Subject: Eight-rotor camera aircraft for our catalogue

Hello,

Small film crews, survey offices and media colleges keep asking us for an eight-rotor aircraft with a three-axis camera gimbal. They want one that carries a proper camera and still goes in a car. We expect to sell 200 a year from the catalogue, as a middle-priced product.

It carries a full-frame DSLR with a 17-40 mm zoom, 1.45 kg together. The body is 152 mm wide and 117 mm high. The lens barrel is 83.5 mm across, its axis 49 mm above the body's base and over the 1/4-20 tripod thread. The camera must pan without limit, tilt from straight down to 10° above the horizon, and stay level while the aircraft leans 25° sideways. It should follow a subject at 150° a second. With the lens at 17 mm and looking 20° or more below the horizon, nothing of the aircraft may show, whichever way it pans.

Please plan on a 22.2 V lithium pack and 4,000 W of motor power. Take-off mass may be 10 kg at most. We need 8 minutes of hover with a landing reserve left, and a controlled landing if one motor stops. Landings can be as hard as 3 g. Customers fly on dry days, from 0 to 40 °C.

Ready to fly, it may measure 1.5 m across the turning propellers. One person must be able to pack it without tools, camera and battery still fitted, into a box 600 mm long, wide and high inside.

We assemble in our own workshop, which has CNC mills and lathes, a router and printers. Our usual suppliers do castings, mouldings, sheet metal, extrusions, forgings, composites, rubber, circuit boards and surface finishing.

Regards,
Product manager, aerial equipment

The designer's answer:

**1. What the brief loads the aircraft with**

I size at the full 10 kg.
- Hover: 98 N / 8 = 12.3 N a rotor. Full thrust is estimated at 28 N a rotor.
- Landing at 3 g: 10 × 9.81 × 3 / 2 = 147 N on each of two legs.
- The 1.5 kg battery at 3 g: 44 N, taken as 45 N.

**2. Eight propellers in one ring, 360 mm each**

Four coaxial pairs need fewer arms, but the lower propellers work in the upper ones' wash and hang nearer the picture. In a single ring, the 1.5 m limit would allow 400 mm propellers on a 550 mm radius. I take 360 mm on 500 mm. Neighbouring shafts are then 383 mm apart, which leaves about 23 mm between discs, and the whole spans 1,360 mm. The folded arm decides this: its end hangs 40 mm above the ground, and an arm 50 mm longer would touch it.

Each motor is a 500 W, 340 rpm/V outrunner driving its propeller directly.

**3. Arms that fold down**

- Folded sideways, an arm end lies √(157² + 350²) = 384 mm from the centre: 770 mm across, too wide for the box.
- Folded up, it stands about 800 mm high.
- Folded down beside the legs, the aircraft measures about 520 × 505 × 502 mm.

The arm turns on a hardened 4 mm pin set low in a milled bracket. Thrust gives 28 N × 0.35 m = 9.8 N m, which presses the root against the bracket's back wall, so the latch doesn't carry flight load. A hand lever over a lug on the root carries only the arm's weight. A ball plunger holds the lever shut.

The arm is an octagonal tube, 25 × 28 × 1 mm. At the end of the root's plug it sees 28 × 315 = 8.8 N m over about 640 mm³, or 14 MPa. Tubes and plates, except the skids and the power board, are phenolic laminate. Carbon-epoxy is stiffer and lighter, but it costs more, conducts beside the power board and screens the aerials. The price is flex: about 4 mm at the motor under full thrust, taking 8 GPa for the laminate.

**4. Legs that leave the picture**

At 17 mm the camera sees 35° above its axis (12 mm over 17 mm). Fixed skids would stand in that view, so each leg swings 75° outward until it is level.

A servo on the pivot would have to hold the landing: 147 N × 101 mm = 14.8 N m. Instead, a 100:1 gearmotor turns an M4 × 0.7 screw, whose 3.6° lead locks itself.
- The brass nut travels 16.1 mm at 3.3 mm/s, so a stroke takes 5 s.
- Lifting needs about 0.5 N m with the leg level, and at most about 42 N at the nut, just past the middle of the stroke. The drive is rated at 90 N.
- A 3 g landing puts 14.8 N m × 10.5 / 13.2² = 890 N on the nut. Two brass sleeves on the end wall take it, not the gearbox.
- The nut's pin then takes 14.8 N m / 13.2 mm = 1,120 N from the leg's fork, so it is a hardened dowel.

**5. Rails that let the load slide**

Gimbal and battery hang from two 12 mm tubes, 165 mm apart, so the gimbal can be moved 7 mm forward, or the battery tray 7 mm back, to balance the aircraft. Plates screwed straight to the centre would fix both positions. Rubber grommets carry the tubes, and a collar against each grommet stops them sliding. Behind the rear hanger the battery, with its tray and clamps, bends each rail at 3 g with 47 N × 83 mm / 2, over 88 mm³: 22 MPa.

**6. Three direct gimbal drives**

Gears would add backlash just where the picture shows it. I use one frameless motor, rated 0.3 N m, on all three axes.
- Pan: about 2.4 kg at an 80 mm radius of gyration, brought to 150°/s in 0.2 s, needs 0.20 N m.
- Roll and tilt turn less mass. A camera 5 mm out of balance asks 0.07 N m, and a 14 mm slot in the camera base lets it slide 3.8 mm either way towards balance.
- Each hollow shaft runs in a 6803 and a 6801 bearing, 18 mm apart at their middles.

The pan axis lies 23 mm behind the tilt axis, through the centre of mass of what hangs on it. Pan arm and yoke are milled channels with bonded lids, because an open channel twists easily. Eight silicone dampers carry the gimbal, and four loose bolts catch it if they let go.

**7. Current and cables**

The lower centre plate is itself the power board, in FR4 with heavy copper, which saves a separate harness. Two XT90 plugs carry 180 A, against 171 A at the motors' rated torque, and 360 A in bursts, against a peak of 228 A. The 5% between 171 and 180 A counts on even sharing, so each plug's current and heat must be measured at full thrust. Each of the four XT60 sockets feeds two 40 A speed controllers. Gimbal and regulator each have a 4 A fuse.

Motor leads run through bracket and tube. A loop behind each hinge gives 43 mm of slack, and folding draws 34 mm. The gimbal harness passes through a slip ring and the hollow shafts. The compass hangs under the middle of the canopy, where the fields of opposite power leads cancel.

**8. Making 200 a year**

- Routed from laminate sheet: top plate, motor plates, damper plates, pan spacer, tray. They are flat, with rounded inside corners.
- Sawn and drilled in jigs: arm, leg and skid tubes. The rails are only sawn. The skids, of 6061-T6 tube, are anodised after drilling.
- Milled 6061: brackets, roots, motor mounts, hubs, retract housings, hangers, clamps, gimbal links, controller case. Casting tools would not save the reamed and threaded features.
- Milled 7075: trunnions. Milled brass: retract nuts.
- Turned: posts, gimbal drive parts, thrust sleeves, camera screw.
- Moulded PA6-GF30: latches, caps, tee halves, blades. These repeat 4 to 8 times an aircraft, which pays for moulds. Blade eyes are drilled afterwards, so no weld line crosses them.
- Laser-cut 5052: hub straps, lids, motor cleats (also bent).
- Vacuum-formed ASA: canopy, with sloping sides. Pressed EPDM: skid pads.
- Circuit boards in FR4, from a supplier: power board, gimbal boards, switch boards.
- Bought: motors, electronics, battery, bearings, dampers, slip ring, plugs, fasteners.

**9. Order of assembly**

1. Solder the power board; fit its fuses and posts.
2. Build the arms with their brackets and screw them on.
3. Build the retracts with legs and skids.
4. Thread hangers, collars and clamps on the rails; screw this carrier under the board. Fix the retracts with their posts.
5. Fit speed controllers, top plate, latches and avionics.
6. Build the gimbal, threading the harness before each lid closes, and screw it to its clamps from below.
7. Fit canopy, tray, battery, camera and propellers.

For service, the power board's two fuses change from its underside, and the battery comes off with two straps and two plugs.

**10. Check against the brief**

- Camera, 1.45 kg: met. The 152 mm body sits between cheeks 169 mm apart. The 1/4-20 screw holds the body, and a ring with 0.5 mm clearance and a screw steadies the barrel.
- 22.2 V and 4,000 W: met, 8 × 500 W.
- 10 kg: to be tested. The estimate is 8.95 kg, but a piece-by-piece tally reaches 9.8 kg. The first aircraft must be weighed.
- 1.5 m across: met, 1.36 m.
- Box of 600 mm, no tools: met, 520 mm at its widest. The lens must first be turned down, because the front right arm folds past it.
- 8 minutes of hover: to be tested. 8 Ah at an estimated 51 A gives 9.4 minutes. That current belongs to 4,600 rpm, where the thrust is 28 × (4,600 / 7,100)² × 8 = 94 N, or 9.6 kg; at 10 kg it is just under 9 minutes.
- One motor stopped: to be tested. If the opposite rotor idled too, only two rotors of that hand would be left. To hold the heading they would have to carry half the weight, 98 / 4 = 24.5 N each, and they give 28 N. That would leave only 14% for steering, so the flight controller must be set to keep the opposite rotor at about 14 N instead of idling it; the model holds no such setting yet. The two then need (49 - 14) / 2 = 17.5 N each, and no other rotor needs more.
- Clear picture: met in level hover, missed when the aircraft leans. At 20° down the frame's top edge is 15° above the horizon, and the raised skids lie at 23° or more. Leaning more than about 8° towards the view brings a skid into it. To stay clear at 25°, skids and propellers would have to lie 15 + 25 = 40° up, with the camera some 200 mm lower on longer legs; that no longer fits the box, which leaves only 600 - 502 = 98 mm, so the model doesn't have it. Question to the product manager: up to what lean must the picture stay clear? A level view at 17 mm does show skids and propellers.
- Pan, tilt, level at 25°: met. Pan is endless; stops stand at -135° and +45° of tilt and ±48° of roll. Panned sideways, the lean adds to the tilt: 90 + 25 = 115° down, 10 + 25 = 35° up. The camera clears the pan arm by more than 12 mm at 25° of roll, but by only about 1 mm at the roll stop. Sliding the camera back for balance can use that up, so the roll stops must move inward.
- 150° a second: to be tested.
- 3 g landings: to be tested. The skid tube is the weak spot: 74 N at a pad, 196 mm from the tee, over 166 mm³ makes 87 MPa. That is high for phenolic laminate, so the skids are 6061-T6 tube, which yields at about 240 MPa. The pair weighs 54 g more than in laminate.
- Dry days, 0 to 40 °C: to be tested. Motors and gimbal have no seals, so rain is excluded. Hover time needs measuring with the pack at 0 °C, and the heat of motors and speed controllers at 40 °C.
- Middle price: not costed. The many milled pieces are the risk, and have to be costed before release.
- There is no stop button. The radio disarms the motors, and pulling both battery plugs cuts the supply.

design.py (build123d, millimetres) builds the pieces and their assembly, and ends with product, the parts list, where each made piece names the folder of its shop programs. Its other words: bodies: what moves as one, the first standing still; joins: how the copies of a body hold; joints: a tree, each at 0 in the pose drawn; stops: copies that meet at the end of a range; loops: pins that close a linkage; couples: gears, screws, belts and cables; followers: pushed along until they touch; cables: drawn only; order: each copy with the way it comes from, and how far; show: about six seconds of the product at work; yearly: how many are made in a year; spec: the ratings, loads, sizes and flows of such a product; drives: what moves each axis; tools: tool points with their payload; balances: it walks, flies, swims or balances. Part 1 of 4:

FILE: design.py
"""Folding eight-rotor camera aircraft with retracting legs and a three-axis DSLR gimbal."""

import math
from collections import defaultdict
from functools import cache

from build123d import *


X, Y, Z = Vector(1, 0, 0), Vector(0, 1, 0), Vector(0, 0, 1)
CUT = Mode.SUBTRACT
PITCH = {1.6: 0.35, 2: 0.4, 2.5: 0.45, 3: 0.5, 4: 0.7, 5: 0.8, 6.35: 1.27}
CLEAR = {1.6: 1.8, 2: 2.2, 2.5: 2.7, 3: 3.4, 4: 4.5}
SINK_D = 6.8  # countersink for ISO 10642 M3
DRAFT = 1


def polar(r, angle):
    return (r * math.cos(math.radians(angle)), r * math.sin(math.radians(angle)))


def spun(x, y, angle):
    c, s = polar(1, angle)
    return (x * c - y * s, x * s + y * c)


def four(x, y):
    return [(x, y), (-x, y), (-x, -y), (x, -y)]


def ring_of(r, count, first=0):
    return [polar(r, first + 360 * k / count) for k in range(count)]


def mirrored(half):
    """A whole outline from the corners on its +y side."""
    return [*half, *((p[0], -p[1], *p[2:]) for p in reversed(half) if p[1])]


# Centre frame
ARMS = 8
ARM_ANGLES = [360 / ARMS * (k + 0.5) - 90 for k in range(ARMS)]  # from the front right, anticlockwise
BAY_ANGLES = [360 / ARMS * k for k in range(ARMS)]
PLATE_T, PLATE_GAP, BOARD_Z = 2, 34, 410
FLOOR_Z = BOARD_Z + PLATE_T
PLATE_Z = FLOOR_Z + PLATE_GAP
DECK_Z = PLATE_Z + PLATE_T
PLATE_R, LOBE_W, BAY_R, BAY_W = 164, 40, 150, 60
DECK_SLOT = mirrored([(38, 9, 4), (66, 15, 20), (100, 15, 20), (128, 11, 4)])
LEG_SLOT, LEG_LEAD_R = mirrored([(63, 12, 4), (88, 15, 20), (114, 12, 4)]), 44  # between the posts over a leg
DECK_WINDOW = mirrored([(94, 3, 2), (110, 13, 3), (118, 11, 3)])
TIE_HOLES, TIE_HOLE_D = [p for y in (20, 25, 35, 40) for p in four(83, y)], 3
DECK_HOLE_D, LUG_NOTCH_R, LUG_NOTCH_W, ARM_NOTCH_R, ARM_NOTCH_W = 8, 150, 12, 151.5, 28
POST_R, INNER_POST_R = 138, 85
OUTER_POSTS = [polar(POST_R, a) for a in BAY_ANGLES if a % 180]
CANOPY_POSTS = four(*polar(INNER_POST_R, 67.5))
POST_THREAD = 7
POST_PROFILE = [(0, 0), (3.7, 0), (4, 0.3), (4, 1), (3, 1.6), (3, 9), (2.25, 10.5), (2.25, PLATE_GAP - 10.5),
                (3, PLATE_GAP - 9), (3, PLATE_GAP - 0.3), (2.7, PLATE_GAP), (0, PLATE_GAP)]
SOCKET_R, SOCKET_ANGLES, XT60_PITCH, XT60_PIN = 46, BAY_ANGLES[1::2], 7.2, 4.5  # AMASS XT60
INLETS, XT90_PITCH, XT90_PIN = [(-22, 119), (22, 119)], 10.9, 3.8  # two AMASS XT90 in parallel
GIMBAL_SOCKET, REGULATOR_SOCKET, XT30_PITCH, XT30_PIN = (16, -26), (0, 44), 5, 1.8  # AMASS XT30, below and above
XT30_SIZE, XT60_SIZE = (10.2, 5.2, 10), (16, 8, 16)
FUSES, FUSE_LEGS, FUSE_PIN, HOLDER_SIZE = [(0, -12), (0, 12)], four(4.96, 1.7), 1.78, (16, 6.7, 7.4)  # mini blade, below
SENSE_SOCKET = (0, 54)
PLUG_GRIP = 0.02  # an XT plug's nose over its socket, each side
LEAD_HOLES, LEAD_HOLE_D = [(36, 0), (-36, 0), (0, -42)], 10
ESC_R, ESC_SIZE = 87, (50, 26, 11)
CONTROLLER_SIZE, MODULE_R, MODULE_SIZE = (44, 70, 16), 104, (28, 34, 12)

# Canopy: height above its rim, and the corners of one quarter
STANDOFF_L, CANOPY_H, CANOPY_WALL = 50, 40, 1.1
CANOPY_TIERS = [(0, [(159, 42), (100, 104), (66, 138), (34, 150)]),
                (25, [(143, 38), (85, 95), (68, 112), (32, 121)]),
                (CANOPY_H, [(74, 34), (72, 88), (68, 97), (31, 103)])]
CANOPY_Z = DECK_Z + STANDOFF_L + CANOPY_WALL - CANOPY_H

# Arm hinge and latch
PIVOT_R, PIVOT_Z, PIVOT_DROP, PIN_D, PIN_L = 157, 418.5, 10, 4, 36
PIN_SEAT_D, PIN_BORE_D = PIN_D - 0.02, PIN_D + 0.03  # reamed to hold an m6 pin, and to turn on it
ARM_RISE, ARM_FOLD = 6, 90
FORK_W, BRACKET_W, STOP_X, BRACKET_BACK, BRACKET_SCREW = 25.2, 37, -14, -22, (-11, 15.5)
BRACKET_WINDOW_D, BRACKET_WINDOW_Z, BRACKET_THREAD = 14, 15, 8
SILL_X, SILL_TOP, KNUCKLE_R, HEEL_Z = -4, -2.5, 3.8, 1.7  # the folded root lies against a sill across the fork
LATCH_R, LATCH_H, LATCH_FLOOR, LATCH_SWING, LATCH_TAIL = 139, 9, 3.8, 38, -17
# A ball plunger in the bracket's ledge clicks into the shut lever, and a peg in a slot of the deck ends its swing
DETENT_R, DETENT_DEPTH, PEG_R, PEG_D, PEG_PLAY, LEDGE_X, LEDGE_T = 9, 0.5, 14.5, 3, 0.4, -31, 8
PLUNGER_L, PLUNGER_SUNK, BALL_D, BALL_TRAVEL = 9, 0.05, 2.5, 0.8  # M4 spring plunger
# The lever floats on a DIN 923 M3 x 6 shoulder screw, which takes up the moulding's scatter at the lug
LATCH_BORE, SHOULDER_D, SHOULDER_L = 4.3, 3.98, 6
LUG_X, LUG_W, LUG_TOP = (-4, 0), 6, 33
GROOVE_R, GROOVE_H, GROOVE_LEAD = (13, 18.35), 5, [(15, 3.2), (18, 3.2), (19, 5.2), (15, 5.2)]

# Arm
TUBE_W, TUBE_H, TUBE_CHAMFER, TUBE_WALL, TUBE_L, TUBE_START = 25, 28, 6, 1, 304, 6
TUBE_SCREWS = (6, 24)
PLUG_L, PLUG_PLAY, PLUG_LEAD, PLUG_BORE = 29, 0.1, 0.6, (15, 19, 5.5)
ROOT_BORE_D, MOUNT_BORE_D = 12, 10
ROOT_SLEEVE_X, MOUNT_SLEEVE_X = (-11, 7), (-42, -22)
MOTOR_S = 350
COLLAR_X = TUBE_START + TUBE_L - MOTOR_S
COLLAR_L, COLLAR_BOTTOM, MOUNT_BOTTOM, MOUNT_TOP = 8, -8, -3, 6
MOUNT_SCREWS = [(28, 13), (28, -13), (-26, 18.5), (-26, -18.5)]
MOUNT_OUTLINE = mirrored([(29.5, 4.5, 7.5), (32, 9.5, 2), (32, 16.5, 3.5), (10, 24.5, 20), (-12, 24.5, 20),
                          (-30, 22, 3.5), (-30, TUBE_W / 2, 3.2), (COLLAR_X, TUBE_W / 2)])
MOUNT_WINDOW = mirrored([(26.5, 7, 4.2), (21, 14.5, 6), (9, 21.5, 14), (-15, 21.5, 4.2), (-22, 12, 4.2)])
CAP_R, CAP_L, CAP_SCREW_X, CAP_FLOOR = 10, 18, -30, 3
MOTOR_D, MOTOR_H, MOTOR_SCREWS, BELL_SCREWS, SHAFT_D = 46, 25, ring_of(12.5, 4, 45), ring_of(6, 4), 4  # 4114 outrunner
PHASE_X, PHASE_D, PHASE_PITCH = -15, 3, 3.1

# Propeller
BLADE_PIVOT, BLADE_FOLD, BLADE_SWING, SPIGOT_D, EYE_D, EYE_T = 22, 90, (-123, 113), 6, 16, 4.5
EYE_BORE = SPIGOT_D + 0.1  # drilled after moulding, so that no weld line crosses the eye
HUB_T, HUB_H, HUB_BOSS_D, STRAP_T = 2.5, 7.6, 18, 1.5
# Along the blade, leading edge, trailing edge, pitch angle, thickness
BLADE_ROWS = [(4, 6.4, -6.4, 0, 4.3), (10, 7, -7, 2, 4.3), (16, 12, -8, 11, 4), (25, 13, -13, 18, 3.5), (34, 13, -20, 20, 3.2),
              (42, 13, -20, 20, 3.1), (80, 11.5, -15.5, 17.5, 2.6), (120, 9, -11, 13, 2.1), (158, 6, -7, 10, 1.5)]
BLADE_EDGE = 0.8
PROPELLER_ANGLES = [14, -113, -57, 12, -12, -105, -87, -16]

# Retracting legs
LEG_X, LEG_Z, LEG_SPLAY, LEG_SWING, LEG_L = 146, 389, 15, 75, 389
LEG_D, LEG_TUBE_L, LEG_START, LEG_BOLT, LEG_PIVOT_D = 25, 349, 28, 11, 4.01
SKID_D, SKID_L, PAD_D, PAD_L, PAD_BORE = 16, 445, 26, 31, 24
PAD_GRIP = 0.3  # under the skid's radius
TEE_H, TEE_L, TEE_WALL, TEE_BOLT_Z = 42, 36, 2.5, 33
SCREW_RISE, PIN_RISE = 15.5, 10.5  # above the leg's pivot: the lead screw, and the pin that passes under it through the nut
NUT_X, OVERRUN = PIN_RISE * math.tan(math.radians(LEG_SWING / 2)), 0.4  # half the stroke; from there to the slot's end
HOUSING_X, HOUSING_Z, HOUSING_W, HOUSING_WAIST, HOUSING_GAP = (-96, 21), (5, BOARD_Z - LEG_Z), 30, 24, 21
HOUSING_SCREWS = [(x, y) for x in (-91, -24) for y in (10.5, -10.5)]
GEARBOX_X, MOTOR_ROOM, FORK_X, END_BLOCK_Z = -56, (-91, -51.5), (-19, 16), 7.5
FACE_SCREWS, GEARBOX_BOSS_D = (4.5, -4.5), 4  # N20 gearbox, two M1.6
CLEAT_T, CLEAT_BEND, CLEAT_W, CLEAT_TOP, CLEAT_FOOT, CLEAT_SCREWS = 1.2, 1.5, 14, 20, (-7, -15), [(-11, 9.6), (-11, -9.6)]
NUT_W, NUT_HEAD, NUT_TAIL, NUT_THREAD, FINGER_L, FINGER_Z = 8, 9, 38, 10.5, 3, -9.5
SWITCH_BOARD_X, SWITCH_BOARD_SIZE, SWITCH_BOARD_SCREWS = -36.5, (34, 20, 1), [(-4, 7), (4, -7)]
SWITCH_X, SWITCH_SIZE, BUTTON_Z, SWITCH_SOCKET = 12, (3, 4.6, 3.4), 2.2, (-10, -2)
SWITCH_PRESS, SWITCH_TRAVEL = 0.6, 1.2  # at the stroke's end, and in all
PRONG_ROOT, PRONG_TIP, PRONG_SLOT = (8.5, 7), (16.5, 5), (8.3, 4.1)  # along and across; the slot's foot and width
# Two thrust sleeves jam each other on the lead screw, one on each side of the housing's end wall
SCREW_SEAT_D, SLEEVE_FLATS, SLEEVE_T, SLEEVE_FLOAT = 6, 8, 2, 0.05
SLEEVE_L = (HOUSING_X[1] - FORK_X[1]) / 2 + SLEEVE_FLOAT
SLEEVE_PROFILE = [(2, -SLEEVE_T), (4.7, -SLEEVE_T), (4.7, 0), (SCREW_SEAT_D / 2 - 0.03, 0), (SCREW_SEAT_D / 2 - 0.03, SLEEVE_L - 0.3),
                  (SCREW_SEAT_D / 2 - 0.33, SLEEVE_L), (2, SLEEVE_L)]
SOCKET_Z, SOCKET_OD, SOCKET_FLATS = (-24, -50), 29, 28

# Payload rails, battery tray
RAIL_X, RAIL_Z, RAIL_D, RAIL_Y = 82.5, 354, 12, (-140, 140)
HANGER_Y, HANGER_T, HANGER_SCREW_X, GROMMET_D = (-130, 60), 6, 25, 15
GROMMET_LIP, GROMMET_GRIP = 2, 0.3
CLAMP_T, CLAMP_DROP, CLAMP_SLIT, CLAMP_SCREW_Z, CLAMP_LUG_W = 8, 26, 3, 10.5, 13
CLAMP_BORE, CLAMP_LEAD = RAIL_D + 0.1, 0.3
RAIL_COLLAR_D, RAIL_COLLAR_L = 25, 8  # one against the inner face of each grommet holds the rails lengthwise
CARRIER_Z = RAIL_Z - CLAMP_DROP - PLATE_T
TRAY_Y, TRAY_CLAMP_Y, BATTERY_Y, STRAP_Y, STRAP_W = 103, 26, 143, 48, 20
BATTERY_SIZE = (86, 182, 44)

# Gimbal; its sizes count from where the roll and tilt axes cross
STAGE_Y, GIMBAL_Z, GIMBAL_CLAMP_Y = -50, 181, 56
PAN_SETBACK = 23  # the pan axis runs through the centre of mass of all that hangs on it
DAMPERS, DAMPER_GAP, DAMPER_NECK_D, DAMPER_PLATE_R = ring_of(97, 8, 22.5), 22, 9, 108
# Four bolts hang loose in the dampers' bores, and their washers catch the lower plate if the dampers let go
SAFETY_PINS, DAMPER_LIP, SAFETY_SLACK, SAFETY_WASHER = [DAMPERS[k] for k in (0, 3, 4, 7)], 2.5, 2.5, (3.2, 12, 1)
PAN_SPACER_T = 4  # lifts the pan drive, so that the camera's corners pass under the pan arm
PAN_FACE = CARRIER_Z - DAMPER_GAP + PAN_SPACER_T - GIMBAL_Z
TILT_FACE, IDLER_FACE = -91, 112
ROLL_FACE = 115  # behind the camera
ROLL_RANGE, TILT_RANGE = [-48, 48], [-135, 45]
# Two dowels in the yoke end these ranges, one at the side of the pan arm and one in a slot of the drive cheek
STOP_PIN_D, STOP_SEAT_D, STOP_PLAY, TILT_PIN_R, TILT_SLOT_DEPTH = 3, 2.98, 0.2, 13.8, 3.5
CASE_Y, CASE_SIZE, CASE_WALL, CASE_SCREWS = -70, (32, 60, 14), 1.5, [(x, y) for x in (11.5, -11.5) for y in (17, -11.5)]
CONTROL_BOARD_SIZE, HEADER_SIZE, HEADER_Y = (28, 56, 1.6), (24, 8, 9.6), -31
HEADER_PITCH, HEADER_HOLE_D, HEADER_ROOM = 2.54, 1, (21, 6, 8)  # takes three-pin servo plugs, 7.6 high
HEADER_PINS = [(HEADER_PITCH * (i - 3.5), HEADER_Y + HEADER_SIZE[1] + 1.5 + HEADER_PITCH * j) for j in (2, 1, 0) for i in range(8)]
CASE_SOCKETS = {"supply": (0, 10), "data": (0, 18.5), "pan": (6.5, 24.5), "slip ring": (-5.5, 24.5)}

# Gimbal drive; z counts from the flange's face
DRIVE_D, FLANGE_D, FLANGE_T, PILOT_D, STATOR_D = 58, 60, 8, 22, 48
DRIVE_SCREWS, LINK_SCREWS = ring_of(26.5, 4, 45), four(18, 8)
OUTPUT_SCREWS, DRIVER_SCREWS = ring_of(6, 4, 45), ring_of(20.5, 3, 60)
WIRE_R, WIRE_HOLE_D, OUTPUT_Z, OUTPUT_PILOT_D, OUTPUT_THREAD = 26.5, 3.2, -9, 7, 7
FRONT_BEARING_Z, REAR_BEARING_Z, STATOR_Z, ROTOR_Z = 4, 22, (9.5, 21.5), (10.5, 19.5)
FRONT_SEAT_D, JOURNAL_D, REAR_SEAT_D = 25.99, 16.98, 21.02  # 6803 pressed outside and bonded inside, 6801 bonded
SEAM_Z, DRIVER_Z, COVER_Z, COVER_WALL, COVER_CAP_D, CAP_TOP = 26, 29, 36, 1.5, 32, 47
COVER_RIM_L, CAP_LIP_D, CAP_LIP_L = 5, 34, 5
PAN_CAP_TOP, PAN_CAP_T = 62, 3
DRIVER_D, DRIVER_BORE, DRIVER_T = 46, 17, 1
BUS_IN, BUS_OUT, PORT_AT, LAMP_AT = (13, 0), (-11.8, 0), (0, -19.5), (3.5, 20.5)
BUS_PLUG_END, HARNESS_D, WIRE_NOTCH = 4.6, 2, (7.8, 9, 3)  # JST SH plug, eight cores of AWG 28
PORT_SIZE, LAMP_D, PIPE_Z = (10, 5), 2, (31.5, 36.5)
SHAFT_TOP, SHAFT_SLEEVE_L = 33, {"roll": 45, "tilt": 48}  # the sleeves line the hub that the shaft drives, too
PHASE_LEADS = polar(16, 150)
SLIP_RING_D, SLIP_RING_SCREWS = 12.4, ring_of(9, 3)
FLANGE_PROFILE = [(9, -2), (10.6, -2), (PILOT_D / 2 - 0.02, -1.6), (PILOT_D / 2 - 0.02, 0), (29.5, 0), (FLANGE_D / 2, 0.5),
                  (FLANGE_D / 2, 7), (29, FLANGE_T), (STATOR_D / 2 - 0.02, FLANGE_T), (STATOR_D / 2 - 0.02, 8.7), (23.7, 9), (13.3, 9),
                  (FRONT_SEAT_D / 2, 8.7), (FRONT_SEAT_D / 2, FRONT_BEARING_Z), (11.5, FRONT_BEARING_Z), (11.5, 3), (9, 3)]
HOUSING_PROFILE = [(24.3, FLANGE_T), (28.6, FLANGE_T), (DRIVE_D / 2, 8.4), (DRIVE_D / 2, 25.6), (28.6, SEAM_Z),
                   (STATOR_D / 2 - 0.02, SEAM_Z), (STATOR_D / 2 - 0.02, 28.6), (23.6, DRIVER_Z), (17.5, DRIVER_Z), (17.5, 28.5),
                   (8.5, 28.5), (8.5, 27.5), (REAR_SEAT_D / 2, 27.5), (REAR_SEAT_D / 2, 22.3), (10.8, REAR_BEARING_Z), (22, REAR_BEARING_Z),
                   (22, STATOR_Z[1]), (STATOR_D / 2, STATOR_Z[1]), (STATOR_D / 2, 8.3)]
# Hollow, for the harness
SHAFT_PROFILE = [(2.5, -11), (3.2, -11), (OUTPUT_PILOT_D / 2 - 0.01, -10.7), (OUTPUT_PILOT_D / 2 - 0.01, OUTPUT_Z), (8.2, OUTPUT_Z),
                 (JOURNAL_D / 2, -8.7), (JOURNAL_D / 2, 9), (9.75, 9), (9.75, ROTOR_Z[0]), (7.98, ROTOR_Z[0]), (7.98, 19.7), (7.7, 20),
                 (7, 20), (7, REAR_BEARING_Z), (6, REAR_BEARING_Z), (6, 29.7), (5.7, 30), (4.98, 30), (4.98, 32.7), (4.7, SHAFT_TOP),
                 (2.5, SHAFT_TOP)]

# Pan arm, yoke and cradle
LINK_EYE_T, LINK_H, LINK_WALL, LID_T = 7, 28, 3.5, 1
PAN_ARM_W, PAN_ARM_FOOT, PAN_ARM_Z = 20, 35, (92, PAN_FACE + OUTPUT_Z)
PAN_ARM_BEND, PAN_ARM_RIB, PAN_ARM_SLOPE = (54, 66), 4.5, 12  # its underside stays 112 from the axes' crossing
ROLL_PIN_X = (LINK_H + STOP_PIN_D) / 2 / polar(1, ROLL_RANGE[1])[0]
YOKE_Y, YOKE_LID_SCREWS = (93, ROLL_FACE + OUTPUT_Z), [(-94.5, 43), (ROLL_PIN_X, 99), (116, 36)]
IDLER_SCREWS, IDLER_ROOM = ring_of(13.5, 4, 45), (14, 7)
IDLER_PROFILE = [(8.3, -7), (10.6, -7), (PILOT_D / 2 - 0.02, -6.6), (PILOT_D / 2 - 0.02, 0), (15.7, 0), (16, 0.3), (16, 8), (14.5, 9.5),
                 (0, 9.5), (0, IDLER_ROOM[1]), (IDLER_ROOM[0] / 2, IDLER_ROOM[1]), (IDLER_ROOM[0] / 2, 0), (8, 0), (8, -6.7)]
IDLER_GAP = 5
SPACER_PROFILE = [(2.6, 0), (3.7, 0), (4, 0.3), (4, IDLER_GAP - 0.3), (3.7, IDLER_GAP), (2.6, IDLER_GAP)]
CHEEK_H, CHEEK_X, CHEEK_T, CHEEK_SCREW_X, CHEEK_SCREW_Z = 34, (TILT_FACE - OUTPUT_Z, 101), (6, 8), (-60, 85.5), 10
BRIDGE_Y, BRIDGE_T, LENS_AT, LENS_D, LENS_RING_D, LENS_SCREW_ANGLE = -29, 7, (29, 2), 83.5, 98, 35
BASE_Z, BASE_T, BASE_SCREW_X = -47, 6, 33
TRIPOD_Y, TRIPOD_SLOT = 36.5, (6.6, 14)  # the camera slides in this slot until it balances on the tilt axis
SENSOR_X, SENSOR_SIZE, SENSOR_SCREWS, SENSOR_SOCKET = -32, (28, 22, 1), [(-10, 7), (10, -7)], (-10.5, -3)
TRIPOD_D, THUMB_NECK, THUMB_NECK_D = 6.35, 4.5, 4.6  # 1/4-20 UNC camera screw
THUMB_PROFILE = [(0, -14), (11.7, -14), (12.5, -13.2), (12.5, -8.8), (11.7, -8), (6, -8), (4.5, -6.5), (4.5, 0), (THUMB_NECK_D / 2, 0),
                 (THUMB_NECK_D / 2, THUMB_NECK), (TRIPOD_D / 2, THUMB_NECK), (TRIPOD_D / 2, 10.1), (THUMB_NECK_D / 2, 11), (0, 11)]


def rounding(before, corner, after):
    """Start, middle and end of the arc that rounds a corner; a sharp corner is its one point."""
    p = Vector(corner[:2])
    if len(corner) < 3 or not corner[2]:
        return [p]
    u, v = ((Vector(q[:2]) - p).normalized() for q in (before, after))
    half, r = math.radians(u.get_angle(v)) / 2, corner[2]
    return [p + u * r / math.tan(half), p + (u + v).normalized() * (r / math.sin(half) - r), p + v * r / math.tan(half)]


def outline(corners, plane=Plane.XY):
    """A sketch through corners (u, v), or (u, v, radius) where they are rounded."""
    bends = [rounding(corners[k - 1], c, corners[(k + 1) % len(corners)]) for k, c in enumerate(corners)]
    edges = []
    for last, bend in zip([bends[-1], *bends], bends):
        edges.append(Edge.make_line(last[-1], bend[0]))
        if len(bend) == 3:
            edges.append(Edge.make_three_point_arc(*bend))
    with BuildSketch(plane) as sketch:
        make_face(edges)
    return sketch.sketch


def slab(corners, plane, thickness, mode=Mode.ADD, both=False, taper=0):
    extrude(outline(corners, plane), thickness, dir=plane.z_dir, both=both, taper=taper, mode=mode)


def turned(profile, mode=Mode.ADD):
    revolve(outline(profile, Plane.XZ), Axis.Z, mode=mode)


def facing(point, way=Z):
    return Location(Plane(Vector(point), z_dir=way))


def level(points, z):
    return [(x, y, z) for x, y in points]


def rounds(d, points, way, length, mode=Mode.ADD):
    with Locations(*(facing(p, way) for p in points)):
        Cylinder(d / 2, length, align=(Align.CENTER, Align.CENTER, Align.MIN), mode=mode)


def drill(d, points, way, depth):
    rounds(d, points, way, depth, CUT)


def tap(d, points, way, depth):
    """Blind threads, with the core hole three pitches deeper."""
    drill(d, points, way, depth)
    drill(d - PITCH[d], points, way, depth + 3 * PITCH[d])


def countersink(points, way, depth):
    drill(CLEAR[3], points, way, depth)
    with Locations(*(facing(p, way) for p in points)):
        Cone(SINK_D / 2, 0, SINK_D / 2, align=(Align.CENTER, Align.CENTER, Align.MIN), mode=CUT)


def stop_slot(plane, r, angles, pin_d, play, depth):
    """An arc slot whose ends meet the pin at the two angles."""
    short = math.degrees(play / 2 / r)
    with BuildSketch(plane) as slot:
        SlotArc(Edge.make_circle(r, start_angle=min(angles) + short, end_angle=max(angles) - short), pin_d + play)
    extrude(slot.sketch, depth, dir=plane.z_dir, mode=CUT)


def block(x, y, z, mode=Mode.ADD):
    with Locations((min(x), min(y), min(z))):
        Box(*(abs(b - a) for a, b in (x, y, z)), align=Align.MIN, mode=mode)


def about(size, middle=0):
    return (middle - size / 2, middle + size / 2)


def rectangle(w, h, r, x=0, y=0):
    return [(x + u, y + v, r) for u, v in four(w / 2, h / 2)]


def octagon(inset=0):
    """The arm tube's section, or one that lies so far inside it."""
    w, h, c = TUBE_W / 2 - inset, TUBE_H / 2 - inset, TUBE_CHAMFER - inset * (2 - math.sqrt(2))
    return mirrored([(w, h - c), (w - c, h), (c - w, h), (-w, h - c)])


# Centre frame

def plate_outline(notch_r, notch_w):
    corners = []
    for a in ARM_ANGLES:
        lobe = [(PLATE_R, -LOBE_W / 2, 2), (PLATE_R, -notch_w / 2, 1), (notch_r, -notch_w / 2, 1.4),
                (notch_r, notch_w / 2, 1.4), (PLATE_R, notch_w / 2, 1), (PLATE_R, LOBE_W / 2, 2)]
        corners += [(*spun(x, y, a), r) for x, y, r in lobe]
        corners += [(*spun(BAY_R, y, a + 180 / ARMS), 5) for y in about(BAY_W)]
    return corners


BRACKET_HOLES = [spun(PIVOT_R + BRACKET_SCREW[0], side * BRACKET_SCREW[1], a) for a in ARM_ANGLES for side in (1, -1)]
FRAME_HOLES = BRACKET_HOLES + OUTER_POSTS + CANOPY_POSTS
RETRACT_HOLES = [spun(LEG_X + x, y, a) for a in (0, 180) for x, y in HOUSING_SCREWS]
HANGER_HOLES = [(x, y) for y in HANGER_Y for x in about(2 * HANGER_SCREW_X)]
SOCKET_PINS = [spun(SOCKET_R, y, a) for a in SOCKET_ANGLES for y in about(XT60_PITCH)]
INLET_PINS = [(u, y) for x, y in INLETS for u in about(XT90_PITCH, x)]
AUX_PINS = [(u, y) for x, y in (GIMBAL_SOCKET, REGULATOR_SOCKET) for u in about(XT30_PITCH, x)]
FUSE_PINS = [(x + u, y + v) for x, y in FUSES for u, v in FUSE_LEGS]


@cache
def make_top_plate():
    with BuildPart() as part:
        slab(plate_outline(LUG_NOTCH_R, LUG_NOTCH_W), Plane.XY, PLATE_T)
        for a in BAY_ANGLES:
            slab(DECK_SLOT if a % 180 else LEG_SLOT, Plane.XY.rotated((0, 0, a)), PLATE_T, CUT)
        for x, y in CANOPY_POSTS:
            slab(DECK_WINDOW, Plane((0, 0, 0), x_dir=(x, y, 0), z_dir=Z), PLATE_T, CUT)
        drill(LEAD_HOLE_D, level(ring_of(LEG_LEAD_R, 2), 0), Z, PLATE_T)
        drill(TIE_HOLE_D, level(TIE_HOLES, 0), Z, PLATE_T)
        drill(CLEAR[3], level(FRAME_HOLES + RETRACT_HOLES, 0), Z, PLATE_T)
        drill(LATCH_BORE, level([polar(r, a) for a in ARM_ANGLES for r in (LATCH_R, LATCH_R - DETENT_R)], 0), Z, PLATE_T)
        for a in ARM_ANGLES:
            stop_slot(Plane((*polar(LATCH_R, a), 0), x_dir=(*polar(-1, a), 0), z_dir=Z), PEG_R, (0, LATCH_SWING), PEG_D, PEG_PLAY, PLATE_T)
        drill(DECK_HOLE_D, level([(0, 0), *HANGER_HOLES], 0), Z, PLATE_T)  # a key reaches the hangers' screws
    return part.part


@cache
def make_power_board():
    with BuildPart() as part:
        slab(plate_outline(ARM_NOTCH_R, ARM_NOTCH_W), Plane.XY, PLATE_T)
        drill(CLEAR[3], level(FRAME_HOLES + RETRACT_HOLES + HANGER_HOLES, 0), Z, PLATE_T)
        drill(LEAD_HOLE_D, level(LEAD_HOLES, 0), Z, PLATE_T)
        drill(XT60_PIN, level(SOCKET_PINS, 0), Z, PLATE_T)
        drill(XT90_PIN, level(INLET_PINS, 0), Z, PLATE_T)
        drill(XT30_PIN, level(AUX_PINS, 0), Z, PLATE_T)
        drill(FUSE_PIN, level(FUSE_PINS, 0), Z, PLATE_T)
    return part.part


@cache
def make_post():
    with BuildPart() as part:
        turned(POST_PROFILE)
        tap(3, [(0, 0, 0)], Z, POST_THREAD)
        tap(3, [(0, 0, PLATE_GAP)], -Z, POST_THREAD)
    return part.part


def canopy_form(wall=0, skirt=0):
    """The canopy's outside; with a wall, its inside, carried on below the rim by the skirt."""
    (_, rim), (height, shoulder) = CANOPY_TIERS[:2]
    below = [tuple(a + (a - b) * skirt / height for a, b in zip(p, q)) for p, q in zip(rim, shoulder)]
    tiers = []
    for z, quarter in [(-skirt, below), *CANOPY_TIERS[1:]]:
        quarter = [polar(math.hypot(x, y) - wall / 2, math.degrees(math.atan2(y, x))) for x, y in quarter]
        tiers.append(outline(mirrored([*quarter, *((-x, y) for x, y in reversed(quarter))]), Plane.XY.offset(z - wall)))
    with BuildPart() as form:
        loft([t.face() for t in tiers], ruled=True)
    return form.part


@cache
def make_canopy():
    outside, inside = canopy_form(), canopy_form(CANOPY_WALL, 5)
    with BuildPart() as part:
        add(outside)
        add(inside, mode=CUT)
        drill(CLEAR[3], level(CANOPY_POSTS, CANOPY_H), -Z, 2 * CANOPY_WALL)
    return part.part


# Arms

@cache
def make_bracket():
    """Origin on the hinge pin."""
    low, high = FLOOR_Z - PIVOT_Z, PLATE_Z - PIVOT_Z
    screws = [(BRACKET_SCREW[0], side * BRACKET_SCREW[1]) for side in (1, -1)]
    ledge = [(LEDGE_X, high), (LEDGE_X, high - LEDGE_T), (BRACKET_BACK, high - LEDGE_T, 2.6)]
    with BuildPart() as part:
        slab([(BRACKET_BACK, low), (6, low, 3), (6, 4, 5), (-3, 12, 8), (-5, high), *ledge], Plane.XZ, BRACKET_W / 2, both=True)
        block((SILL_X, 10), about(FORK_W), (low, high), CUT)
        slab(rectangle(FORK_W, PLATE_GAP, 2.6, 0, SILL_TOP + PLATE_GAP / 2), Plane.YZ.offset(STOP_X), SILL_X - STOP_X, CUT)
        for side in (1, -1):
            block((LEDGE_X, STOP_X - 3), (side * 9, side * BRACKET_W / 2), (low, high), CUT)
        drill(4, [(LATCH_R - DETENT_R - PIVOT_R, 0, high)], -Z, LEDGE_T)
        drill(BRACKET_WINDOW_D, [(BRACKET_BACK, 0, low + BRACKET_WINDOW_Z)], X, STOP_X - BRACKET_BACK)
        drill(PIN_SEAT_D, [(0, -BRACKET_W / 2, 0)], Y, BRACKET_W)
        tap(3, level(screws, low), Z, BRACKET_THREAD)
        tap(3, level([*screws, (LATCH_R - PIVOT_R, 0)], high), -Z, BRACKET_THREAD)
    return part.part


def plug(start, way):
    """The octagonal plug that goes into the arm tube, with its lead-in, wire way and side threads."""
    face = Plane((start, 0, 0), x_dir=Y, z_dir=way)
    slab(octagon(TUBE_WALL + PLUG_PLAY), face, PLUG_L - PLUG_LEAD)
    slab(octagon(TUBE_WALL + PLUG_PLAY), face.offset(PLUG_L - PLUG_LEAD), PLUG_LEAD, taper=45)
    slab(rectangle(*PLUG_BORE), face.offset(2), PLUG_L, CUT)
    drill(3, [(start + way.X * s, -TUBE_W / 2, 0) for s in TUBE_SCREWS], Y, TUBE_W)


def upright(x, z, r=0):
    """A corner given level about the hinge pin, in the rising arm's coordinates."""
    u, v = spun(x, z, -ARM_RISE)
    return (u, v - PIVOT_DROP, r)


@cache
def make_arm_root():
    """Origin on the tube's axis, over the hinge pin."""
    top = TUBE_H / 2
    pad, *foot = [(x + (top + PIVOT_DROP) * polar(1, ARM_RISE)[1]) / polar(1, ARM_RISE)[0] for x in (STOP_X, *LUG_X)]
    sole = (SILL_X - polar(TUBE_START, ARM_RISE)[1]) / polar(1, ARM_RISE)[0] - PIVOT_DROP
    heel = [upright(STOP_X + 3.5, HEEL_Z, 1), upright(-KNUCKLE_R, HEEL_Z, 1.6), upright(-KNUCKLE_R, SILL_X, KNUCKLE_R)]
    knuckle = [(TUBE_START, sole), (TUBE_START, top), (pad, top, 1), upright(STOP_X, 15), upright(STOP_X + 2.5, 11, 6), *heel]
    lug = [(foot[0], top), (foot[1], top), upright(LUG_X[1], LUG_TOP, 0.5), upright(LUG_X[0], LUG_TOP, 0.5)]
    with BuildPart() as part:
        slab(knuckle, Plane.XZ, TUBE_W / 2, both=True)
        slab(lug, Plane.XZ, LUG_W / 2, both=True)
        plug(TUBE_START, X)
        drill(ROOT_BORE_D, [(STOP_X - 2, 0, 0)], X, PLUG_L)
        drill(PIN_BORE_D, [(0, -TUBE_W / 2, -PIVOT_DROP)], Y, TUBE_W)
    return part.part


def latch_form():
    """The lever before it is cored."""
    with BuildPart() as form:
        slab(mirrored([(29, 4.8, 2), (13, 4.2, 30), (0, 5.7, 20), (LATCH_TAIL, 4.4, 2)]), Plane.XY, LATCH_H, taper=DRAFT)
        slab([(LATCH_TAIL, 3), (-9, 4.2), (-5, LATCH_H), (-5, LATCH_H + 1), (LATCH_TAIL, LATCH_H + 1)], Plane.XZ, 7, CUT, both=True)
        slab([(30, 6), (30, LATCH_H + 1), (25, LATCH_H + 1)], Plane.XZ, 7, CUT, both=True)
        turned([(0, LATCH_FLOOR), (3.7, LATCH_FLOOR), (3.8, LATCH_H), (0, LATCH_H)], CUT)
    return form.part


@cache
def make_latch():
    form, dimple = latch_form(), DETENT_DEPTH + (math.sqrt(2) - 1) * BALL_D / 2
    with BuildPart() as part:
        add(form)
        groove = [(GROOVE_R[0], 0), (GROOVE_R[1], 0), (GROOVE_R[1] - 0.08, GROOVE_H), (GROOVE_R[0] + 0.08, GROOVE_H)]
        revolve(outline(groove, Plane.XZ.rotated((0, 0, -45))), Axis.Z, 90, mode=CUT)
        for x, length, depth in ((8.5, 5, 6.5), (24, 5, 5.5)):
            slab(rectangle(length, 4, 1, x), Plane.XY, depth, CUT, taper=DRAFT)
        for side in (1, -1):
            slab([(x, side * y) for x, y in GROOVE_LEAD[::side]], Plane.XY, GROOVE_H, CUT, taper=DRAFT)
        drill(LATCH_BORE, [(0, 0, 0)], Z, LATCH_FLOOR)
        with Locations((-DETENT_R, 0, 0)):
            Cone(dimple, 0, dimple, align=(Align.CENTER, Align.CENTER, Align.MIN), mode=CUT)
        slab([(4, 0), (6, 0), (6, 2)], Plane.YZ.offset(-DETENT_R - 1), 6, CUT)  # the ramp that the ball holds the open lever by
        with Locations(facing((-PEG_R, 0, 0), -Z)):
            Cone(PEG_D / 2, PEG_D / 2 - 0.03, PLATE_T - 0.1, align=(Align.CENTER, Align.CENTER, Align.MIN))
    return part.part


TUBE_HOLES = [*TUBE_SCREWS, *(TUBE_L - s for s in TUBE_SCREWS)]


@cache
def make_arm_tube():
    with BuildPart() as part:
        slab(octagon(), Plane.YZ, TUBE_L)
        slab(octagon(TUBE_WALL), Plane.YZ, TUBE_L, CUT)
        drill(3.2, [(s, -TUBE_W / 2, 0) for s in TUBE_HOLES], Y, TUBE_W)
    return part.part


@cache
def make_motor_mount():
    """Origin where the motor's axis meets the tube's."""
    collar = [(y, max(z, COLLAR_BOTTOM)) for y, z in octagon() if z >= COLLAR_BOTTOM]
    with BuildPart() as part:
        slab(MOUNT_OUTLINE, Plane.XY.offset(MOUNT_BOTTOM), MOUNT_TOP - MOUNT_BOTTOM)
        block((COLLAR_X, COLLAR_X + CAP_L), about(TUBE_W), (COLLAR_BOTTOM, MOUNT_TOP))
        slab(collar, Plane.YZ.offset(COLLAR_X), COLLAR_L)
        slab(MOUNT_WINDOW, Plane.XY.offset(COLLAR_BOTTOM), MOUNT_TOP - COLLAR_BOTTOM, CUT)
        plug(COLLAR_X, -X)
        drill(MOUNT_BORE_D, [(COLLAR_X - 2, 0, 0)], X, CAP_L + 4)
        drill(3, level(MOUNT_SCREWS, MOUNT_BOTTOM), Z, MOUNT_TOP - MOUNT_BOTTOM)
        drill(2.5, [(CAP_SCREW_X, 0, COLLAR_BOTTOM)], Z, 4)
    return part.part


def mount_cap_form():
    """The ribbed half round before it is cored; origin on its screw, seat at z = 0."""
    a = COLLAR_X - CAP_SCREW_X
    b = a + CAP_L
    ribs = [p for x in (a + 4.5, a + CAP_L / 2, b - 4.5) for p in ((x - 1, CAP_R), (x, CAP_R - 0.7), (x + 1, CAP_R))]
    with BuildPart() as form:
        revolve(outline([(a, 0), (a + 1, CAP_R, 1.2), *ribs, (b - 1, CAP_R, 1.2), (b, 0)]), Axis.X, 180)
        turned([(0, CAP_FLOOR), (2.6, CAP_FLOOR), (2.75, CAP_R + 1), (0, CAP_R + 1)], CUT)
    return form.part


@cache
def make_mount_cap():
    a = COLLAR_X - CAP_SCREW_X
    form = mount_cap_form()
    with BuildPart() as room:
        revolve(outline([(a + 2, 0), (a + 2.8, CAP_R - 2.3), (a + CAP_L - 2.8, CAP_R - 2.3), (a + CAP_L - 2, 0)]), Axis.X, 180)
        turned([(0, 0), (4, 0), (4.2, CAP_R), (0, CAP_R)], CUT)
    with BuildPart() as part:
        add(form)
        add(room.part, mode=CUT)
        drill(CLEAR[2.5], [(0, 0, 0)], Z, CAP_FLOOR)
    return part.part


@cache
def make_motor_plate():
    shape = mirrored([(28, 6, 4), (32, 9.5, 2), (32, 16.5, 3.5), (10, 24, 20), (-12, 24, 20), (-30, 22, 3.5)])
    with BuildPart() as part:
        slab(shape, Plane.XY, PLATE_T)
        drill(CLEAR[3], level(MOUNT_SCREWS + MOTOR_SCREWS, 0), Z, PLATE_T)
        drill(9, [(0, 0, 0)], Z, PLATE_T)
        slab(rectangle(7, 11, 2.5, PHASE_X - 1), Plane.XY, PLATE_T, CUT)
        for y in about(19):
            slab(rectangle(7, 3.4, 1.6, -23, y), Plane.XY, PLATE_T, CUT)
    return part.part


# Propellers

HUB_OUTLINE = mirrored([(BLADE_PIVOT + 6, 5.5, 5), (0, 10.5, 20), (-BLADE_PIVOT - 6, 5.5, 5)])
BLADE_SEATS = [(x, 0) for x in about(2 * BLADE_PIVOT)]
HUB_SCREWS = BELL_SCREWS[::2]


@cache
def make_hub():
    with BuildPart() as part:
        slab(HUB_OUTLINE, Plane.XY, HUB_T)
        rounds(HUB_BOSS_D, [(0, 0, 0)], Z, HUB_H)
        rounds(SPIGOT_D, level(BLADE_SEATS, 0), Z, HUB_H)
        drill(3, level(BLADE_SEATS, 0), Z, HUB_H)
        drill(3.2, level(HUB_SCREWS, 0), Z, HUB_H)
        drill(SHAFT_D + 0.03, [(0, 0, 0)], Z, HUB_H)
    return part.part


@cache
def make_hub_strap():
    with BuildPart() as part:
        slab(HUB_OUTLINE, Plane.XY, STRAP_T)
        drill(CLEAR[3], level(BLADE_SEATS + HUB_SCREWS, 0), Z, STRAP_T)
    return part.part


def aerofoil(x, lead, trail, pitch, thickness):
    rise, edge = math.tan(math.radians(pitch)), BLADE_EDGE / 2

    def point(share, height):
        y = lead + (trail - lead) * share
        return (y, y * rise + height)

    belly = max(edge + 0.1, thickness / 2 - pitch / 12)
    crown = thickness - belly
    with BuildSketch(Plane.YZ.offset(x)) as section:
        with BuildLine():
            Spline(point(0, edge), point(0.1, edge + 0.6 * (crown - edge)), point(0.35, crown),
                   point(0.7, edge + 0.6 * (crown - edge)), point(1, edge))
            Line(point(1, edge), point(1, -edge))
            Spline(point(1, -edge), point(0.4, -belly), point(0, -edge))
            Line(point(0, -edge), point(0, edge))
        make_face()
    return section.sketch.face()


def blade_form(hand):
    """The blade as moulded, with its eye still solid; hand 1 turns anticlockwise, seen from above."""
    sections = [aerofoil(*row) for row in BLADE_ROWS]
    with BuildPart() as form:
        loft(sections, ruled=True)
        rounds(EYE_D, [(0, 0, -EYE_T / 2)], Z, EYE_T)
        if hand < 0:
            mirror(about=Plane.XZ, mode=Mode.REPLACE)
    return form.part


def blade(hand):
    """Origin in the middle of its eye."""
    form = blade_form(hand)
    with BuildPart() as part:
        add(form)
        drill(EYE_BORE, [(0, 0, -EYE_T / 2)], Z, EYE_T)
    return part.part


@cache
def make_blade():
    return blade(1)


@cache
def make_clockwise_blade():
    return blade(-1)


# Legs

@cache
def make_retract_housing():
    """Origin on the leg's pivot, +x outward."""
    (inner, outer), (low, high) = HOUSING_X, HOUSING_Z
    side = [(inner, low), (-14, low, 5.2), (-7, -10, 8), (7, -10, 8), (12, END_BLOCK_Z, 5.2),
            (outer, END_BLOCK_Z), (outer, high), (inner, high)]
    wide, waist = HOUSING_W / 2, HOUSING_WAIST / 2
    plan = mirrored([(outer, wide, 2), (-28, wide, 3), (-35, waist, 6), (-81, waist, 6), (-87, wide, 3), (inner, wide, 3)])
    with BuildPart() as part:
        slab(side, Plane.XZ, wide, both=True)
        slab(plan, Plane.XY, 30, Mode.INTERSECT, both=True)
        for (start, end), width in ((FORK_X, HOUSING_GAP), (MOTOR_ROOM, CLEAT_W + 0.4)):
            slab(rectangle(end - start, width, 1.6, (start + end) / 2), Plane.XY, 30, CUT, both=True)
        block((MOTOR_ROOM[1], FORK_X[0]), about(NUT_W + 0.1), (low, SCREW_RISE + NUT_W / 2 + 0.05), CUT)
        drill(SCREW_SEAT_D, [(outer, 0, SCREW_RISE)], -X, outer - FORK_X[1])
        slab(rectangle(2 * (NUT_X + OVERRUN) + PIN_D, PIN_D + 0.2, PIN_D / 2, 0, PIN_RISE), Plane.XZ, wide, CUT, both=True)
        drill(LEG_PIVOT_D, [(0, -wide, 0)], Y, HOUSING_W)
        tap(3, level(HOUSING_SCREWS, high), -Z, 7)
        tap(2, [(SWITCH_BOARD_X + x, y, low) for x, y in SWITCH_BOARD_SCREWS], Z, 5)
        tap(2, [(GEARBOX_X + x, y, low) for x, y in CLEAT_SCREWS], Z, 5)
    return part.part


@cache
def make_motor_cleat():
    """A bent angle between the gearbox's face and the housing's underside; origin where their planes meet, over the foot."""
    (neck, toe), top, axis = CLEAT_FOOT, CLEAT_TOP - HOUSING_Z[0], SCREW_RISE - HOUSING_Z[0]
    side = [(0, top), (0, 0, CLEAT_BEND), (toe, 0), (toe, -CLEAT_T), (CLEAT_T, -CLEAT_T, CLEAT_BEND + CLEAT_T), (CLEAT_T, top)]
    with BuildPart() as part:
        slab(side, Plane.XZ, CLEAT_W / 2, both=True)
        slab(rectangle(neck - toe, HOUSING_WAIST, 1, (neck + toe) / 2), Plane.XY, -CLEAT_T)
        drill(GEARBOX_BOSS_D + 0.2, [(0, 0, axis)], X, CLEAT_T)
        drill(CLEAR[1.6], [(0, y, axis) for y in FACE_SCREWS], X, CLEAT_T)
        drill(CLEAR[2], level(CLEAT_SCREWS, 0), -Z, CLEAT_T)
    return part.part


@cache
def make_retract_nut():
    """Origin on the lead screw's axis, over the pin; the finger on its tail works the limit switches."""
    head, top, pin, finger = NUT_HEAD / 2, NUT_W / 2, PIN_RISE - SCREW_RISE, FINGER_L - NUT_TAIL
    side = [(head, top), (-NUT_TAIL, top), (-NUT_TAIL, FINGER_Z), (finger, FINGER_Z), (finger, -top, 1.6), (-head, -top, 1.6),
            (-head, pin - head, 3.5), (head, pin - head, 3.5)]
    with BuildPart() as part:
        slab(side, Plane.XZ, NUT_W / 2, both=True)
        drill(4, [(head, 0, 0)], -X, NUT_TAIL + head)
        drill(4.5, [(-NUT_TAIL, 0, 0)], X, NUT_TAIL + head - NUT_THREAD)
        drill(PIN_SEAT_D, [(0, -NUT_W / 2, pin)], Y, NUT_W)
    return part.part


@cache
def make_thrust_sleeve():
    """Origin in its thrust face."""
    with BuildPart() as part:
        turned(SLEEVE_PROFILE)
        slab(ring_of(SLEEVE_FLATS / math.sqrt(3), 6), Plane.XY, 2 * SLEEVE_L, Mode.INTERSECT, both=True)
    return part.part


@cache
def make_trunnion():
    """Origin on the pivot, the leg along -z."""
    lean = 90 - LEG_SPLAY - LEG_SWING / 2
    prong = lambda along, across, r=0: (*spun(along, across, lean), r)
    top, bottom = SOCKET_Z
    foot = [(-6.5, top, 3.1), (-10, top), (-10, top - 1), (10, top - 1), (10, top), (6, top, 3.1)]
    (root, wide), (tip, narrow), (floor, slot) = PRONG_ROOT, PRONG_TIP, PRONG_SLOT
    side = [*foot, (6, -3, 3.1), prong(root, -wide, 3), prong(tip, -narrow, 1.5), prong(tip, narrow, 1.5), prong(root, wide, 6),
            (-6.5, 7, 6)]
    with BuildPart() as part:
        slab(side, Plane.XZ, HOUSING_GAP / 2 - 0.1, both=True)
        slab([prong(floor, -slot / 2, 2), prong(tip + 2, -slot / 2), prong(tip + 2, slot / 2), prong(floor, slot / 2, 2)],
             Plane.XZ, HOUSING_GAP, CUT, both=True)
        block(about(50), about(NUT_W + 0.4), (-3, 25), CUT)
        turned([(0, top), (SOCKET_OD / 2, top), (SOCKET_OD / 2, bottom), (LEG_D / 2 + 0.55, bottom),
                (LEG_D / 2 + 0.05, bottom + 0.5), (LEG_D / 2 + 0.05, -LEG_START), (0, -LEG_START)])
        block(about(40), about(SOCKET_FLATS), about(120), Mode.INTERSECT)
        drill(LEG_PIVOT_D, [(0, -HOUSING_GAP, 0)], Y, 2 * HOUSING_GAP)
        drill(3.2, [(0, -SOCKET_OD, -LEG_START - LEG_BOLT)], Y, 2 * SOCKET_OD)
    return part.part


TEE_SEAT = LEG_L - LEG_START - LEG_TUBE_L


@cache
def make_leg_tube():
    with BuildPart() as part:
        rounds(LEG_D, [(0, 0, 0)], Z, LEG_TUBE_L)
        drill(LEG_D - 2 * TUBE_WALL, [(0, 0, 0)], Z, LEG_TUBE_L)
        drill(3.2, [(0, -LEG_D, LEG_TUBE_L - LEG_BOLT)], Y, 2 * LEG_D)
        drill(CLEAR[2.5], [(-LEG_D, 0, TEE_BOLT_Z - TEE_SEAT)], X, 2 * LEG_D)
    return part.part


@cache
def make_skid_tube():
    with BuildPart() as part:
        rounds(SKID_D, [(0, -SKID_L / 2, 0)], Y, SKID_L)
        drill(SKID_D - 2 * TUBE_WALL, [(0, -SKID_L / 2, 0)], Y, SKID_L)
        drill(CLEAR[2.5], [(-SKID_D, 0, 0)], X, 2 * SKID_D)
    return part.part


TEE_BOLTS = [(0, SKID_D / 2 + TEE_WALL + 0.5), (TEE_BOLT_Z, LEG_D / 2 + TEE_WALL + 0.5)]  # height, and seat from the middle
TEE_SPLIT = 0.2

def tee_form():
    """One half of the tee before it is cored, on the +x side of the leg and the skid."""
    skid, leg = SKID_D / 2 + TEE_WALL, LEG_D / 2 + TEE_WALL
    with BuildPart() as form:
        turned([(0, 0), (skid - 1, 0), (leg, TEE_SEAT - 1), (leg, TEE_H - 1), (0, TEE_H + 1)])
        revolve(outline([(0, -TEE_L / 2 - 1), (skid, -TEE_L / 2), (skid, TEE_L / 2), (0, TEE_L / 2 + 1)]), Axis.Y)
        for z, seat in TEE_BOLTS:
            with Locations(facing((seat - 3, 0, z), X)):
                Cone(3.7, 3.4, 3, align=(Align.CENTER, Align.CENTER, Align.MIN))
        block((-30, TEE_SPLIT), about(60), about(120), CUT)
    return form.part


@cache
def make_tee_half():
    form = tee_form()
    with BuildPart() as part:
        add(form)
        turned([(0, 2), (SKID_D / 2 - 1, 2), (LEG_D / 2 - 1, TEE_SEAT - 0.1), (LEG_D / 2, TEE_SEAT),
                (LEG_D / 2, TEE_H + 2), (0, TEE_H + 2)], CUT)
        drill(SKID_D, [(0, -TEE_L, 0)], Y, 2 * TEE_L)
        drill(CLEAR[2.5], [(0, 0, z) for z, _ in TEE_BOLTS], X, LEG_D)
    return part.part


@cache
def make_skid_pad():
    """Origin on the skid's end."""
    r, tip = PAD_D / 2, PAD_L - PAD_BORE
    grooves = [p for z in (-18, -11, -4) for p in ((r, z - 1.2), (r - 1, z - 0.6), (r - 1, z + 0.6), (r, z + 1.2))]
    with BuildPart() as part:
        turned([(SKID_D / 2 + 0.5, -PAD_BORE), (r, -PAD_BORE, 2), *grooves, (r, tip - 1, 4), (0, tip), (0, 0),
                (SKID_D / 2 - PAD_GRIP, 0), (SKID_D / 2 - PAD_GRIP, 1 - PAD_BORE)])
    return part.part


# Payload rails and tray

@cache
def make_hanger():
    """Origin in the middle of its top face."""
    drop = RAIL_Z - BOARD_Z
    half = [(40, 0), (RAIL_X + 11, drop + 7, 8), (RAIL_X + 11, drop - 11, 10), (RAIL_X - 9, drop - 11, 8), (38, -18, 12)]
    with BuildPart() as part:
        slab([*half, *((-c[0], *c[1:]) for c in reversed(half))], Plane.XZ, HANGER_T / 2, both=True)
        with BuildSketch(Plane.XZ):
            for side in (1, -1):
                with Locations((side * 58, -29)):
                    SlotOverall(38, 6, rotation=-side * 48)
            with Locations((0, -9)):
                SlotOverall(34, 7)
        extrude(amount=HANGER_T, both=True, mode=CUT)
        drill(GROMMET_D, [(x, -HANGER_T, drop) for x in about(2 * RAIL_X)], Y, 2 * HANGER_T)
        tap(3, [(x, 0, 0) for x in about(2 * HANGER_SCREW_X)], -Z, 8)
    return part.part


@cache
def make_rail():
    with BuildPart() as part:
        rounds(RAIL_D, [(0, 0, 0)], Z, RAIL_Y[1] - RAIL_Y[0])
        drill(RAIL_D - 2 * TUBE_WALL, [(0, 0, 0)], Z, RAIL_Y[1] - RAIL_Y[0])
    return part.part


@cache
def make_rail_clamp():
    """A slit collar on a foot; origin on the rail."""
    lug = CLAMP_LUG_W / 2
    half = [(5, -CLAMP_DROP), (5, -10, 6), (9, -4.5, 6), (9, 4, 5), (lug, 7, 3), (lug, CLAMP_SCREW_Z + 3.5, 1)]
    with BuildPart() as part:
        slab([*half, *((-c[0], *c[1:]) for c in reversed(half))], Plane.XZ, CLAMP_T / 2, both=True)
        drill(CLAMP_BORE, [(0, -CLAMP_T, 0)], Y, 2 * CLAMP_T)
        chamfer(part.edges().filter_by(GeomType.CIRCLE).filter_by(lambda e: e.is_closed), CLAMP_LEAD)
        block(about(CLAMP_SLIT), about(CLAMP_T), (0, CLAMP_DROP), CUT)
        drill(3.2, [(0, 0, CLAMP_SCREW_Z)], X, lug)
        drill(3, [(0, 0, CLAMP_SCREW_Z)], -X, lug)
        tap(4, [(0, 0, -CLAMP_DROP)], Z, 8)
    return part.part


@cache
def make_battery_tray():
    """Narrow at the rear, where the folded arms hang beside it."""
    (w, l, _), wing = BATTERY_SIZE, TRAY_CLAMP_Y + 8
    rear = BATTERY_Y - TRAY_Y + l / 2
    half = [(RAIL_X + 8, -wing, 7), (RAIL_X + 8, wing, 7), (w / 2 + 12, wing, 6), (w / 2, wing + 12, 10), (w / 2, rear, 10)]
    with BuildPart() as part:
        slab([*half, *((-x, y, r) for x, y, r in reversed(half))], Plane.XY, PLATE_T)
        for x in about(w + 4):
            slab(rectangle(4, STRAP_W + 4, 1.9, x, BATTERY_Y - STRAP_Y - TRAY_Y), Plane.XY, PLATE_T, CUT)
        for y in (0, 49, 98):
            slab(rectangle(40, 38, 10, 0, y), Plane.XY, PLATE_T, CUT)
        drill(CLEAR[4], level(four(RAIL_X, TRAY_CLAMP_Y), 0), Z, PLATE_T)
    return part.part


# Gimbal

@cache
def make_upper_damper_plate():
    with BuildPart() as part:
        slab([(x, y, 10) for x, y in ring_of(DAMPER_PLATE_R, len(DAMPERS), 22.5)], Plane.XY, PLATE_T)
        rounds(14, level(four(RAIL_X, GIMBAL_CLAMP_Y), 0), Z, PLATE_T)
        drill(FLANGE_D + 10, [(0, 0, 0)], Z, PLATE_T)
        for a in (0, 45, 90, 135, 180, 225, 315):
            slab(mirrored([(80, 19, 6), (48, 9, 5)]), Plane.XY.rotated((0, 0, a)), PLATE_T, CUT)
        drill(DAMPER_NECK_D, level(DAMPERS, 0), Z, PLATE_T)
        drill(CLEAR[4], level(four(RAIL_X, GIMBAL_CLAMP_Y), 0), Z, PLATE_T)
        drill(CLEAR[2], [(x, CASE_Y + y, 0) for x, y in CASE_SCREWS], Z, PLATE_T)
        slab(rectangle(22, 9, 1.5, 0, CASE_Y + HEADER_PINS[8][1]), Plane.XY, PLATE_T, CUT)  # under the header's tails
    return part.part


@cache
def make_lower_damper_plate():
    lobe = [(*polar(44, -45), 12), (*polar(DAMPER_PLATE_R + 3, -26.5), 8), (*polar(DAMPER_PLATE_R + 3, 26.5), 8)]
    with BuildPart() as part:
        slab([(*spun(x, y, a), r) for a in range(45, 360, 90) for x, y, r in lobe], Plane.XY, PLATE_T)
        for a in range(45, 360, 90):
            slab(mirrored([(82, 23, 6), (46, 11, 6)]), Plane.XY.rotated((0, 0, a)), PLATE_T, CUT)
        drill(PILOT_D, [(0, 0, 0)], Z, PLATE_T)
        drill(DAMPER_NECK_D, level(DAMPERS, 0), Z, PLATE_T)
        drill(CLEAR[3], level(LINK_SCREWS, 0), Z, PLATE_T)
        drill(9, level(four(RAIL_X, GIMBAL_CLAMP_Y), 0), Z, PLATE_T)  # a key reaches the four screws that hold the gimbal
    return part.part


@cache
def make_pan_spacer():
    with BuildPart() as part:
        rounds(FLANGE_D, [(0, 0, 0)], Z, PAN_SPACER_T)
        drill(PILOT_D, [(0, 0, 0)], Z, PAN_SPACER_T)
        drill(CLEAR[3], level(LINK_SCREWS, 0), Z, PAN_SPACER_T)
    return part.part


@cache
def make_controller_case():
    (w, l, h), board = CASE_SIZE, CONTROL_BOARD_SIZE[2]
    room = mirrored([(w / 2 - CASE_WALL, l / 2 - CASE_WALL, 1.6), (CASE_WALL - w / 2, l / 2 - CASE_WALL, 1.6)])
    with BuildPart() as part:
        slab(rectangle(w, l, 3), Plane.XY, h)
        chamfer(part.edges().group_by(Axis.Z)[-1], 1)
        slab(room, Plane.XY, h - 2, CUT)
        for x, y in CASE_SCREWS:
            slab(rectangle(6.4, 5, 1.6, x + math.copysign(0.7, x), y), Plane.XY.offset(board), h - 2 - board)
        block(about(HEADER_SIZE[0] + 0.6), (-l / 2, CASE_WALL - l / 2), (0, board + HEADER_SIZE[2] + 0.3), CUT)
        half = [(7, 5.5, 2), (7, 21.5, 1), (11.5, 21.5, 1.6), (11.5, 27.5, 1.6)]
        slab([*half, *((-x, y, r) for x, y, r in reversed(half))], Plane.XY, h, CUT)
        tap(2, level(CASE_SCREWS, board), Z, 5.5)
    return part.part


def flat_board(size, screws, pins=()):
    with BuildPart() as part:
        slab(rectangle(*size[:2], 1.5), Plane.XY, size[2])
        drill(CLEAR[2], level(screws, 0), Z, size[2])
        if pins:
            drill(HEADER_HOLE_D, level(pins, 0), Z, size[2])
    return part.part


@cache
def make_control_board():
    return flat_board(CONTROL_BOARD_SIZE, CASE_SCREWS, HEADER_PINS)


@cache
def make_sensor_board():
    return flat_board(SENSOR_SIZE, SENSOR_SCREWS)


@cache
def make_switch_board():
    return flat_board(SWITCH_BOARD_SIZE, SWITCH_BOARD_SCREWS)


@cache
def make_driver_board():
    with BuildPart() as part:
        rounds(DRIVER_D, [(0, 0, 0)], Z, DRIVER_T)
        drill(DRIVER_BORE, [(0, 0, 0)], Z, DRIVER_T)
        drill(CLEAR[2], level(DRIVER_SCREWS, 0), Z, DRIVER_T)
    return part.part


@cache
def make_drive_flange():
    with BuildPart() as part:
        turned(FLANGE_PROFILE)
        drill(2.5, level(DRIVE_SCREWS, 0), Z, FLANGE_T)
        drill(3, level(LINK_SCREWS, 0), Z, FLANGE_T + 1)
        drill(WIRE_HOLE_D, [(WIRE_R, 0, 0)], Z, FLANGE_T)
    return part.part


@cache
def make_drive_housing():
    with BuildPart() as part:
        turned(HOUSING_PROFILE)
        drill(CLEAR[2.5], level(DRIVE_SCREWS, FLANGE_T), Z, SEAM_Z - FLANGE_T)
        drill(WIRE_HOLE_D, [(WIRE_R, 0, FLANGE_T)], Z, SEAM_Z - FLANGE_T)
        drill(2, level(DRIVER_SCREWS, DRIVER_Z), -Z, DRIVER_Z - STATOR_Z[1])
        drill(6, level(ring_of(16, 6, 30), STATOR_Z[1]), Z, DRIVER_Z - STATOR_Z[1])
    return part.part
